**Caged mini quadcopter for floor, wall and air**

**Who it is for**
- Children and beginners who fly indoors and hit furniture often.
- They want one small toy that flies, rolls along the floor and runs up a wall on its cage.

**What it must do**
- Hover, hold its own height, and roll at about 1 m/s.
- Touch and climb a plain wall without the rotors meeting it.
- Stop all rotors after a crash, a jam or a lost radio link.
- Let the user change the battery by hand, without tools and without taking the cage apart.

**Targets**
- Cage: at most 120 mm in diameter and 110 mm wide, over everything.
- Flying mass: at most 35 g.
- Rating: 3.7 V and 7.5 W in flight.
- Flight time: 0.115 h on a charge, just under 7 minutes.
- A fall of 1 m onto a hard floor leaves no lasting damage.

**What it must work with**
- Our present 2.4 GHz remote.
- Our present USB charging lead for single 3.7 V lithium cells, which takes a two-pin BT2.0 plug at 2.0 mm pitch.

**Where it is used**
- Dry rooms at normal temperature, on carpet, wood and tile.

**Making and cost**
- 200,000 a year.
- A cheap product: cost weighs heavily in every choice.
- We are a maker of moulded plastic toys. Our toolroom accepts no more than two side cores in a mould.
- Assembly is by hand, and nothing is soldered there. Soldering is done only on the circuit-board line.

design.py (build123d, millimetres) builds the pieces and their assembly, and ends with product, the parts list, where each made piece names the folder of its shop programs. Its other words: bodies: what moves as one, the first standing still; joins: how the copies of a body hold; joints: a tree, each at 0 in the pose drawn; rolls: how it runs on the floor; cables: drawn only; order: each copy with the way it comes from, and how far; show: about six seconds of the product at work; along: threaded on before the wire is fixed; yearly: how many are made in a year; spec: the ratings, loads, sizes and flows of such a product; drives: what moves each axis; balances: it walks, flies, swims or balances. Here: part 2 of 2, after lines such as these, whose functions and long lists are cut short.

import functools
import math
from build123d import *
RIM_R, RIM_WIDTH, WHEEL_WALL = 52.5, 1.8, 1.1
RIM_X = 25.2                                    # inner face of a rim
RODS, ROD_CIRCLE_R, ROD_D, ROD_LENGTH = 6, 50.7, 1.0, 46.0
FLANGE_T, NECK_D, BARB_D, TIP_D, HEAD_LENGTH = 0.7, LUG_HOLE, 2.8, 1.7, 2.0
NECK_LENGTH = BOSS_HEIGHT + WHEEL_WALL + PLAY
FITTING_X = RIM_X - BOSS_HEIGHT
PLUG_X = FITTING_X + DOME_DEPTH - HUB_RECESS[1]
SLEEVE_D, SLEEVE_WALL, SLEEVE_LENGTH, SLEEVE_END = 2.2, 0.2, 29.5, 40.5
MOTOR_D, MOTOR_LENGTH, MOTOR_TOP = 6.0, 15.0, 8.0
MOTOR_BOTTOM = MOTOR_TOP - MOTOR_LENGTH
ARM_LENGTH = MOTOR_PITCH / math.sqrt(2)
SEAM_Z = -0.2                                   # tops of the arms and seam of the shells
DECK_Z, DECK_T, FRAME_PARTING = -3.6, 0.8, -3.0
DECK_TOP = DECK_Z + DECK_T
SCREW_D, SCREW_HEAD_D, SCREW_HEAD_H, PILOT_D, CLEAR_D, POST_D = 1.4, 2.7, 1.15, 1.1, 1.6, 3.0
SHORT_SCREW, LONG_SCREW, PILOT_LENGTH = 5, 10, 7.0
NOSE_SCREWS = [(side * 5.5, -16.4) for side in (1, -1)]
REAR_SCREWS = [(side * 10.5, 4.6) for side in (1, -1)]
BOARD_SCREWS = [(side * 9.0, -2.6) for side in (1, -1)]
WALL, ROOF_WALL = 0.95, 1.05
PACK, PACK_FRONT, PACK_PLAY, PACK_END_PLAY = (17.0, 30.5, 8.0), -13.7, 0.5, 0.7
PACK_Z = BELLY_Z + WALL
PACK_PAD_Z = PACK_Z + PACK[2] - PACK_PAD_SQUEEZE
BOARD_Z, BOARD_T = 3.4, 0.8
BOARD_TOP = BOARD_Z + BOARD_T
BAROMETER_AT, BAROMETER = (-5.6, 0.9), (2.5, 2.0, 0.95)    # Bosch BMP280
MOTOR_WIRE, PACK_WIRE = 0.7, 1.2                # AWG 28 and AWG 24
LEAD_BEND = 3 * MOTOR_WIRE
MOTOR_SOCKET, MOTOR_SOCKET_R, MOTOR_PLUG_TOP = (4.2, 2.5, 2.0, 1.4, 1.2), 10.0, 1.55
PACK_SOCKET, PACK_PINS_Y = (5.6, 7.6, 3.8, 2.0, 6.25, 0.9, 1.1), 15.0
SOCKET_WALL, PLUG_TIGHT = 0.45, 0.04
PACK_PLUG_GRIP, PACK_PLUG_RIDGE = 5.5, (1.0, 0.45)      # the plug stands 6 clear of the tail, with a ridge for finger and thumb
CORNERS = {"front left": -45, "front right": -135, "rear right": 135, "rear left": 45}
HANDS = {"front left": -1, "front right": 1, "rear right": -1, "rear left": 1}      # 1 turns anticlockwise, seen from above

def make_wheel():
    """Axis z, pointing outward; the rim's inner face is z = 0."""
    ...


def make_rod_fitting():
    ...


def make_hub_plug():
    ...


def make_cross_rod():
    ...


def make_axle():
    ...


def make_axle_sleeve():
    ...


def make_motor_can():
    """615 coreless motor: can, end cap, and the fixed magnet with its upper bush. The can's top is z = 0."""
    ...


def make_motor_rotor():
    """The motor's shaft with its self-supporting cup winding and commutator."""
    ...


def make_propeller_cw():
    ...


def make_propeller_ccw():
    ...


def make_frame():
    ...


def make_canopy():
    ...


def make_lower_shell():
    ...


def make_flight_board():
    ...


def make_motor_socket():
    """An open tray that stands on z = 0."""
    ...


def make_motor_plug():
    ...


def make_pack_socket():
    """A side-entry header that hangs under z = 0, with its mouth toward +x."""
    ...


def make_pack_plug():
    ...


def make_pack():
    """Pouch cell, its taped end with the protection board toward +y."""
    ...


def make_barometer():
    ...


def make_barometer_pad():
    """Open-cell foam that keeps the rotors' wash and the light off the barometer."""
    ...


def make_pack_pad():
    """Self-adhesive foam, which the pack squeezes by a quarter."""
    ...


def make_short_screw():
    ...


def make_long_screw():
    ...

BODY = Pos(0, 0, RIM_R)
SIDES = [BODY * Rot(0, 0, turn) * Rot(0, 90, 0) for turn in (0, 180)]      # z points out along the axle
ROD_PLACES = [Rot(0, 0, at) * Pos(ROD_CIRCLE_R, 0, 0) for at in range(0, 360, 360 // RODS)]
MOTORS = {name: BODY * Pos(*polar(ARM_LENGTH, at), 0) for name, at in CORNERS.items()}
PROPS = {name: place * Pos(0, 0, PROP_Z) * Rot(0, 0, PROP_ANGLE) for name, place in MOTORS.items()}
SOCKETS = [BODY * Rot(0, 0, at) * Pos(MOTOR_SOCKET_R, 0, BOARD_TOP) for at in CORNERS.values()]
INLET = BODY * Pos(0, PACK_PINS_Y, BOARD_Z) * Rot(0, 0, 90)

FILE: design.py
if __name__ == "__main__":
    wheel, fitting, hub_plug, rod, sleeve = make_wheel(), make_rod_fitting(), make_hub_plug(), make_cross_rod(), make_axle_sleeve()
    can, rotor, cw, ccw = make_motor_can(), make_motor_rotor(), make_propeller_cw(), make_propeller_ccw()
    motor_socket, motor_plug, pack, pack_plug = make_motor_socket(), make_motor_plug(), make_pack(), make_pack_plug()
    short_screw, long_screw = make_short_screw(), make_long_screw()
    assembly = Compound(children=[
        BODY * make_frame(),  # Frame-1
        BODY * make_canopy(),  # Canopy-1
        BODY * make_lower_shell(),  # Lower shell-1
        SIDES[0] * make_axle(),  # Axle-1
        *[place * Pos(0, 0, MOTOR_TOP) * can for place in MOTORS.values()],  # Motor can
        *[place * Pos(0, 0, MOTOR_TOP) * rotor for place in MOTORS.values()],  # Motor rotor
        PROPS["front left"] * cw,  # Red propeller CW-1
        PROPS["front right"] * ccw,  # Red propeller CCW-1
        PROPS["rear right"] * cw,  # Black propeller CW-1
        PROPS["rear left"] * ccw,  # Black propeller CCW-1
        BODY * Pos(0, 0, BOARD_Z) * make_flight_board(),  # Flight board-1
        BODY * Pos(*BAROMETER_AT, BOARD_TOP) * make_barometer(),  # Barometer-1
        BODY * Pos(*BAROMETER_AT, BOARD_TOP + BAROMETER[2]) * make_barometer_pad(),  # Barometer pad-1
        *[place * motor_socket for place in SOCKETS],  # Motor socket
        *[place * motor_plug for place in SOCKETS],  # Motor plug
        INLET * make_pack_socket(),  # Pack socket-1
        INLET * pack_plug,  # Pack plug-1
        BODY * Pos(0, PACK_FRONT, PACK_Z) * pack,  # Battery pack-1
        BODY * Pos(0, 0, PACK_PAD_Z) * make_pack_pad(),  # Pack pad-1
        *[BODY * Pos(x, y, DECK_TOP) * short_screw for x, y in REAR_SCREWS],  # Short screw
        *[BODY * Pos(x, y, BOARD_TOP) * short_screw for x, y in BOARD_SCREWS],  # Short screw
        *[BODY * Pos(x, y, DECK_Z - WALL) * Rot(180, 0, 0) * long_screw for x, y in NOSE_SCREWS],  # Long screw
        *[side * Pos(0, 0, RIM_X) * wheel for side in SIDES],  # Wheel
        *[side * Pos(0, 0, PLUG_X) * hub_plug for side in SIDES],  # Hub plug
        *[side * Pos(0, 0, SLEEVE_END - SLEEVE_LENGTH) * sleeve for side in SIDES],  # Axle sleeve
        *[SIDES[0] * place * Pos(0, 0, FITTING_X) * fitting for place in ROD_PLACES],  # Rod fitting
        *[SIDES[0] * place * Rot(180, 0, 0) * Pos(0, 0, FITTING_X) * fitting for place in ROD_PLACES],  # Rod fitting
        *[SIDES[0] * place * rod for place in ROD_PLACES],  # Cross rod
    ])


def copies(name, count):
    return [f"{name}-{k + 1}" for k in range(count)]


def rotors(degrees):
    return {f"{name} rotor": degrees for name in CORNERS}


def cable(diameter, colour, place, way):
    """A wire on the body through points and headings given in the frame of place."""
    turn = Location((0, 0, 0), place.orientation)
    return {"d": diameter, "finish": f"{colour} plastic",
            "through": [["body", list((place * Pos(point)).position), list((turn * Pos(heading)).position)] for point, heading in way]}


def motor_lead(corner, side, colour):
    """From the motor's end cap, up the duct, along the arm's channel and up past the board's edge to its plug."""
    _, _, outward, _, pitch = MOTOR_SOCKET
    y, duct, channel = side * pitch / 2, ARM_LENGTH - 4.7, SEAM_Z - 1.0
    plug_end, plug_z = MOTOR_SOCKET_R + outward, BOARD_TOP + (SOCKET_WALL / 2 + MOTOR_PLUG_TOP) / 2
    riser = plug_end + LEAD_BEND
    return cable(MOTOR_WIRE, colour, BODY * Rot(0, 0, CORNERS[corner]), [
        ((duct + 2 * LEAD_BEND, y, MOTOR_BOTTOM), (0, 0, -1)), ((duct + LEAD_BEND, y, MOTOR_BOTTOM - LEAD_BEND), (-1, 0, 0)),
        ((duct, y, MOTOR_BOTTOM), (0, 0, 1)), ((duct, y, channel - LEAD_BEND), (0, 0, 1)), ((duct - LEAD_BEND, y, channel), (-1, 0, 0)),
        ((riser + LEAD_BEND, y, channel), (-1, 0, 0)), ((riser, y, channel + LEAD_BEND), (0, 0, 1)),
        ((riser, y, plug_z - LEAD_BEND), (0, 0, 1)), ((plug_end, y, plug_z), (-1, 0, 0))])


def pack_lead(side, colour):
    """A loop behind the tail, from one corner of the pack's taped end, clear of the latch's tab, up to its plug."""
    _, _, height, pitch, mouth, _, _ = PACK_SOCKET
    corner, x = PACK[0] / 2 - 2.5 + side * PACK_WIRE * 0.6, side * pitch / 2
    low, high, plug_end = PACK_Z + PACK[2] - 2.5, BOARD_Z - height / 2, PACK_PINS_Y + mouth + PACK_PLUG_GRIP
    back = plug_end + 1
    return cable(PACK_WIRE, colour, BODY, [
        ((corner, PACK_FRONT + PACK[1], low), (0, 1, 0)), ((corner, back, low), (0, 1, 0)),
        (((corner + x) / 2, back + math.hypot(high - low, corner - x) / 2, (high + low) / 2), (x - corner, 0, high - low)),
        ((x, back, high), (0, -1, 0)), ((x, plug_end, high), (0, -1, 0))])


PROPELLERS = ["Red propeller CW-1", "Red propeller CCW-1", "Black propeller CW-1", "Black propeller CCW-1"]
ROTORS = [(k, name, prop, HANDS[name]) for k, (name, prop) in enumerate(zip(CORNERS, PROPELLERS), 1)]
LEAD_COLOURS = {-1: ("red", "blue"), 1: ("white", "black")}
RED, BLACK = "#ee1c23 plastic", "#1c1c1e plastic"
MOTOR = "coreless brushed DC motor 6 x 15, 3.7 V 4 W, 17000 rpm/V, 1.2 ohm, 0.8 shaft"

product = {
    "name": "Caged wall-climbing mini quadcopter",
    "yearly": 200000,
    "pieces": {
        "Frame": {"folder": "frame", "material": "PA6", "finish": BLACK},
        "Canopy": {"folder": "canopy", "material": "ABS", "finish": RED},
        "Lower shell": {"folder": "lower_shell", "material": "ABS", "finish": RED},
        "Wheel": {"folder": "wheel", "material": "PA6", "finish": RED},
        "Rod fitting": {"folder": "rod_fitting", "material": "PA6", "finish": BLACK},
        "Hub plug": {"folder": "hub_plug", "material": "PA6", "finish": BLACK},
        "Axle sleeve": {"folder": "axle_sleeve", "material": "stainless spring steel 301", "finish": "stainless steel"},
        "Red propeller CW": {"folder": "propeller_cw", "material": "PA6", "finish": RED},
        "Black propeller CW": {"folder": "propeller_cw", "material": "PA6", "finish": BLACK},
        "Red propeller CCW": {"folder": "propeller_ccw", "material": "PA6", "finish": RED},
        "Black propeller CCW": {"folder": "propeller_ccw", "material": "PA6", "finish": BLACK},
        "Flight board": {"folder": "flight_board", "material": "FR4", "finish": "black"},
        "Barometer pad": {"folder": "barometer_pad", "material": "foam", "finish": "black foam"},
        "Pack pad": {"folder": "pack_pad", "material": "foam", "finish": "black foam"},
        "Cross rod": {"bought": "pultruded carbon fibre rod 1.0 x 46", "material": "carbon fibre", "finish": "#2a2a2c plastic", "grams": 0.056},
        "Axle": {"bought": "pultruded carbon fibre rod 1.7 x 80", "material": "carbon fibre", "finish": "#2a2a2c plastic", "grams": 0.28},
        "Motor can": {"bought": MOTOR, "material": "steel", "finish": "chrome", "grams": 1.45},
        "Motor rotor": {"bought": MOTOR, "material": "copper", "finish": "steel", "grams": 0.35},
        "Barometer": {"bought": "BMP280 barometric pressure sensor, 3 V", "material": "steel", "finish": "steel", "grams": 0.012},
        "Motor socket": {"bought": "Molex Pico-EZmate 78171-0002 two-pin header, 1.2 pitch, 3 A", "material": "PA6", "finish": "black plastic", "grams": 0.03},
        "Motor plug": {"bought": "Molex Pico-EZmate 78172-0002 two-pin plug, 1.2 pitch, 3 A with AWG 28, bought fitted to the motor's leads", "material": "PA6", "finish": "black plastic", "grams": 0.03},
        "Pack socket": {"bought": "BT2.0 two-pin battery header, side entry, 2.0 pitch, 9 A", "material": "PA6", "finish": "white plastic", "grams": 0.18},
        "Pack plug": {"bought": "BT2.0 two-pin battery plug, 2.0 pitch, 9 A, bought fitted to the pack's leads", "material": "PA6", "finish": "white plastic", "grams": 0.15},
        "Battery pack": {"bought": "LiPo pouch cell 801728, 3.7 V 280 mAh 25C, with protection board (4.25 V, 2.8 V and 6 A cut-outs) and thermistor, 8 x 17 x 30.5 over all", "material": "aluminium", "finish": "aluminium", "grams": 6.5},
        "Short screw": {"bought": f"TAPPING {SCREW_D}x{SHORT_SCREW}"},
        "Long screw": {"bought": f"TAPPING {SCREW_D}x{LONG_SCREW}"},
    },
    "bodies": {
        "body": ["Frame-1"],
        "cage": [*copies("Wheel", 2), *copies("Hub plug", 2), *copies("Axle sleeve", 2), *copies("Rod fitting", 2 * RODS), *copies("Cross rod", RODS)],
        **{f"{name} rotor": [f"Motor rotor-{k}", prop] for k, name, prop, _ in ROTORS},
    },
    "joins": [
        ["Canopy-1", "Frame-1", "snap"],
        ["Battery pack-1", "Lower shell-1", "snap"],
        ["Pack pad-1", "Frame-1", "glue"],
        ["Barometer-1", "Flight board-1", "solder"],
        ["Barometer pad-1", "Barometer-1", "glue"],
        ["Pack socket-1", "Flight board-1", "solder"],
        *[[f"Motor can-{k}", "Frame-1", "snap"] for k, *_ in ROTORS],
        *[[prop, f"Motor rotor-{k}", "press"] for k, _, prop, _ in ROTORS],
        *[[f"Motor socket-{k}", "Flight board-1", "solder"] for k, *_ in ROTORS],
        ["Pack plug-1", "Pack socket-1", "press"],
        *[[f"Motor plug-{k}", f"Motor socket-{k}", "press"] for k, *_ in ROTORS],
        *[[f"Hub plug-{k}", f"Wheel-{k}", "snap"] for k in (1, 2)],
        *[[f"Axle sleeve-{k}", f"Hub plug-{k}", "press"] for k in (1, 2)],
        *[[f"Rod fitting-{k + 1}", f"Wheel-{k // RODS + 1}", "snap"] for k in range(2 * RODS)],
        # Each rod is pressed in with a drop of instant adhesive, which fills the grooves between the crush ribs: 11 mm2, some 45 N on top of their 15 to 30
        *[[f"Cross rod-{k % RODS + 1}", f"Rod fitting-{k + 1}", how] for k in range(2 * RODS) for how in ("press", "glue")],
    ],
    # The cage has no drive: its sleeves turn freely on the axle.
    "joints": [
        {"name": "cage", "type": "hinge", "on": "body", "moves": "cage", "at": [0, 0, RIM_R], "axis": [1, 0, 0]},
        *[{"name": f"{name} rotor", "type": "hinge", "on": "body", "moves": f"{name} rotor", "at": list(PROPS[name].position), "axis": [0, 0, hand]}
          for _, name, _, hand in ROTORS],
    ],
    # Direct drive. On a half-full pack, sagging to 3.2 V, each rotor takes 0.93 A at 34,000 rpm and lifts 12.5 g. Cage, arms and canopy
    # shade a sixth of that, which leaves 1.4 times the weight; at 3.7 V it is 1.75. Hover is at 29,000 rpm.
    # On a full pack a rotor stalls at 1.6 mN m and 2.9 A (4.2 V on 1.45 ohm of winding, cell, switch and shunt).
    "drives": [{"joint": f"{name} rotor", "by": [f"Motor can-{k}", f"Motor rotor-{k}"], "rated": 0.0004, "peak": 0.0016, "speed": 34000 * 6, "brake": False}
               for k, name, _, _ in ROTORS],
    "balances": True,       # it flies
    "rolls": {"along": [0, -1, 0], "wheels": [["cage", "Wheel-1"], ["cage", "Wheel-2"]]},
    # Rails: VBAT, 3.7 V from the pack through J5, 2.1 A in hover and 4.3 A at most; the pack's 6 A cut-out is its fuse;
    # +3V0, 60 mA from the regulator U5.
    # Motors: front left J1 and Q1, front right J2 and Q2, rear right J3 and Q3, rear left J4 and Q4, each 1.1 A at full power on its own pair of leads;
    # plugs (3 A), leads and switches (5 A) bear the 2.9 A of a stall.
    # Jam: each switch has a 33 milliohm shunt, R21 to R24, that an analogue input of U1 reads; over 1.6 A for 0.1 s drops all four gates.
    # Sensors: gyro and accelerometer U2 and barometer U4 on I2C; radio U3 on SPI, with a chip antenna on the board's copper-free nose.
    # No brakes, encoders or fans.
    # Stop: the remote's stop key, a crash or a lost link makes the controller U1 drop all four gates; pulling the pack's plug cuts everything.
    # The controller's firmware is not part of this design.
    "cables": [
        *[motor_lead(name, side, colour) for _, name, _, hand in ROTORS for side, colour in zip((1, -1), LEAD_COLOURS[hand])],
        *[pack_lead(side, colour) for side, colour in ((-1, "red"), (1, "black"))],
    ],
    "order": [
        {"put": ["Frame-1"]},
        {"put": ["Pack pad-1"], "from": [0, 0, -1], "travel": 10},
        *[{"put": [f"Motor can-{k}", f"Motor rotor-{k}"], "from": [0, 0, 1], "travel": 20} for k, *_ in ROTORS],
        {"put": ["Lower shell-1"], "from": [0, 0, -1], "travel": 15},
        {"put": ["Short screw-1", "Short screw-2"], "from": [0, 0, 1], "travel": 20},
        {"group": "flight controller", "steps": [
            {"put": ["Flight board-1"]},
            {"put": [*copies("Motor socket", 4), "Barometer-1"], "from": [0, 0, 1], "travel": 8},
            {"put": ["Pack socket-1"], "from": [0, 0, -1], "travel": 8},
            {"put": ["Barometer pad-1"], "from": [0, 0, 1], "travel": 8},
        ]},
        {"put": ["@flight controller"], "from": [0, 0, 1], "travel": 20},
        {"put": ["Short screw-3", "Short screw-4"], "from": [0, 0, 1], "travel": 15},
        {"put": copies("Motor plug", 4), "from": [0, 0, 1], "travel": 10},
        {"put": ["Canopy-1"], "from": [0, 0, 1], "travel": 20},
        {"put": copies("Long screw", 2), "from": [0, 0, -1], "travel": 20},
        {"put": PROPELLERS, "from": [0, 0, 1], "travel": 10},
        {"put": ["Battery pack-1"], "from": [0, 1, 0], "travel": 55},
        {"put": ["Pack plug-1"], "from": [0, 1, 0], "travel": 30},
        {"group": "left half of the cage", "steps": [
            {"put": ["Wheel-1"]},
            {"put": ["Hub plug-1", *copies("Rod fitting", RODS)], "from": [-1, 0, 0], "travel": 30},
            {"put": ["Axle sleeve-1", *copies("Cross rod", RODS)], "from": [-1, 0, 0], "travel": 35},
            {"put": copies("Rod fitting", 2 * RODS)[RODS:], "from": [-1, 0, 0], "travel": 10},
            {"put": ["Axle-1"], "from": [-1, 0, 0], "travel": 80},
        ]},
        {"put": ["@left half of the cage"], "from": [1, 0, 0], "travel": 80},
        {"group": "right wheel", "steps": [
            {"put": ["Wheel-2"]},
            {"put": ["Hub plug-2"], "from": [1, 0, 0], "travel": 30},
            {"put": ["Axle sleeve-2"], "from": [1, 0, 0], "travel": 35},
        ]},
        {"put": ["@right wheel"], "from": [-1, 0, 0], "travel": 40},
    ],
    "show": [
        {"light": True, "move": rotors(720), "seconds": 1},
        {"move": {**rotors(3600), "roll": round(2 * math.pi * RIM_R)}, "seconds": 2.5, "steady": True},
        {"move": {**rotors(6480), "roll": 0}, "seconds": 2.5, "steady": True},
    ],
    "spec": {"grams": 30, "size": [round(2 * (PLUG_X + NECK_LENGTH + HEAD_LENGTH)), 2 * RIM_R, 2 * RIM_R], "volts": 3.7, "watts": 7.5, "run_hours": 0.115},
}
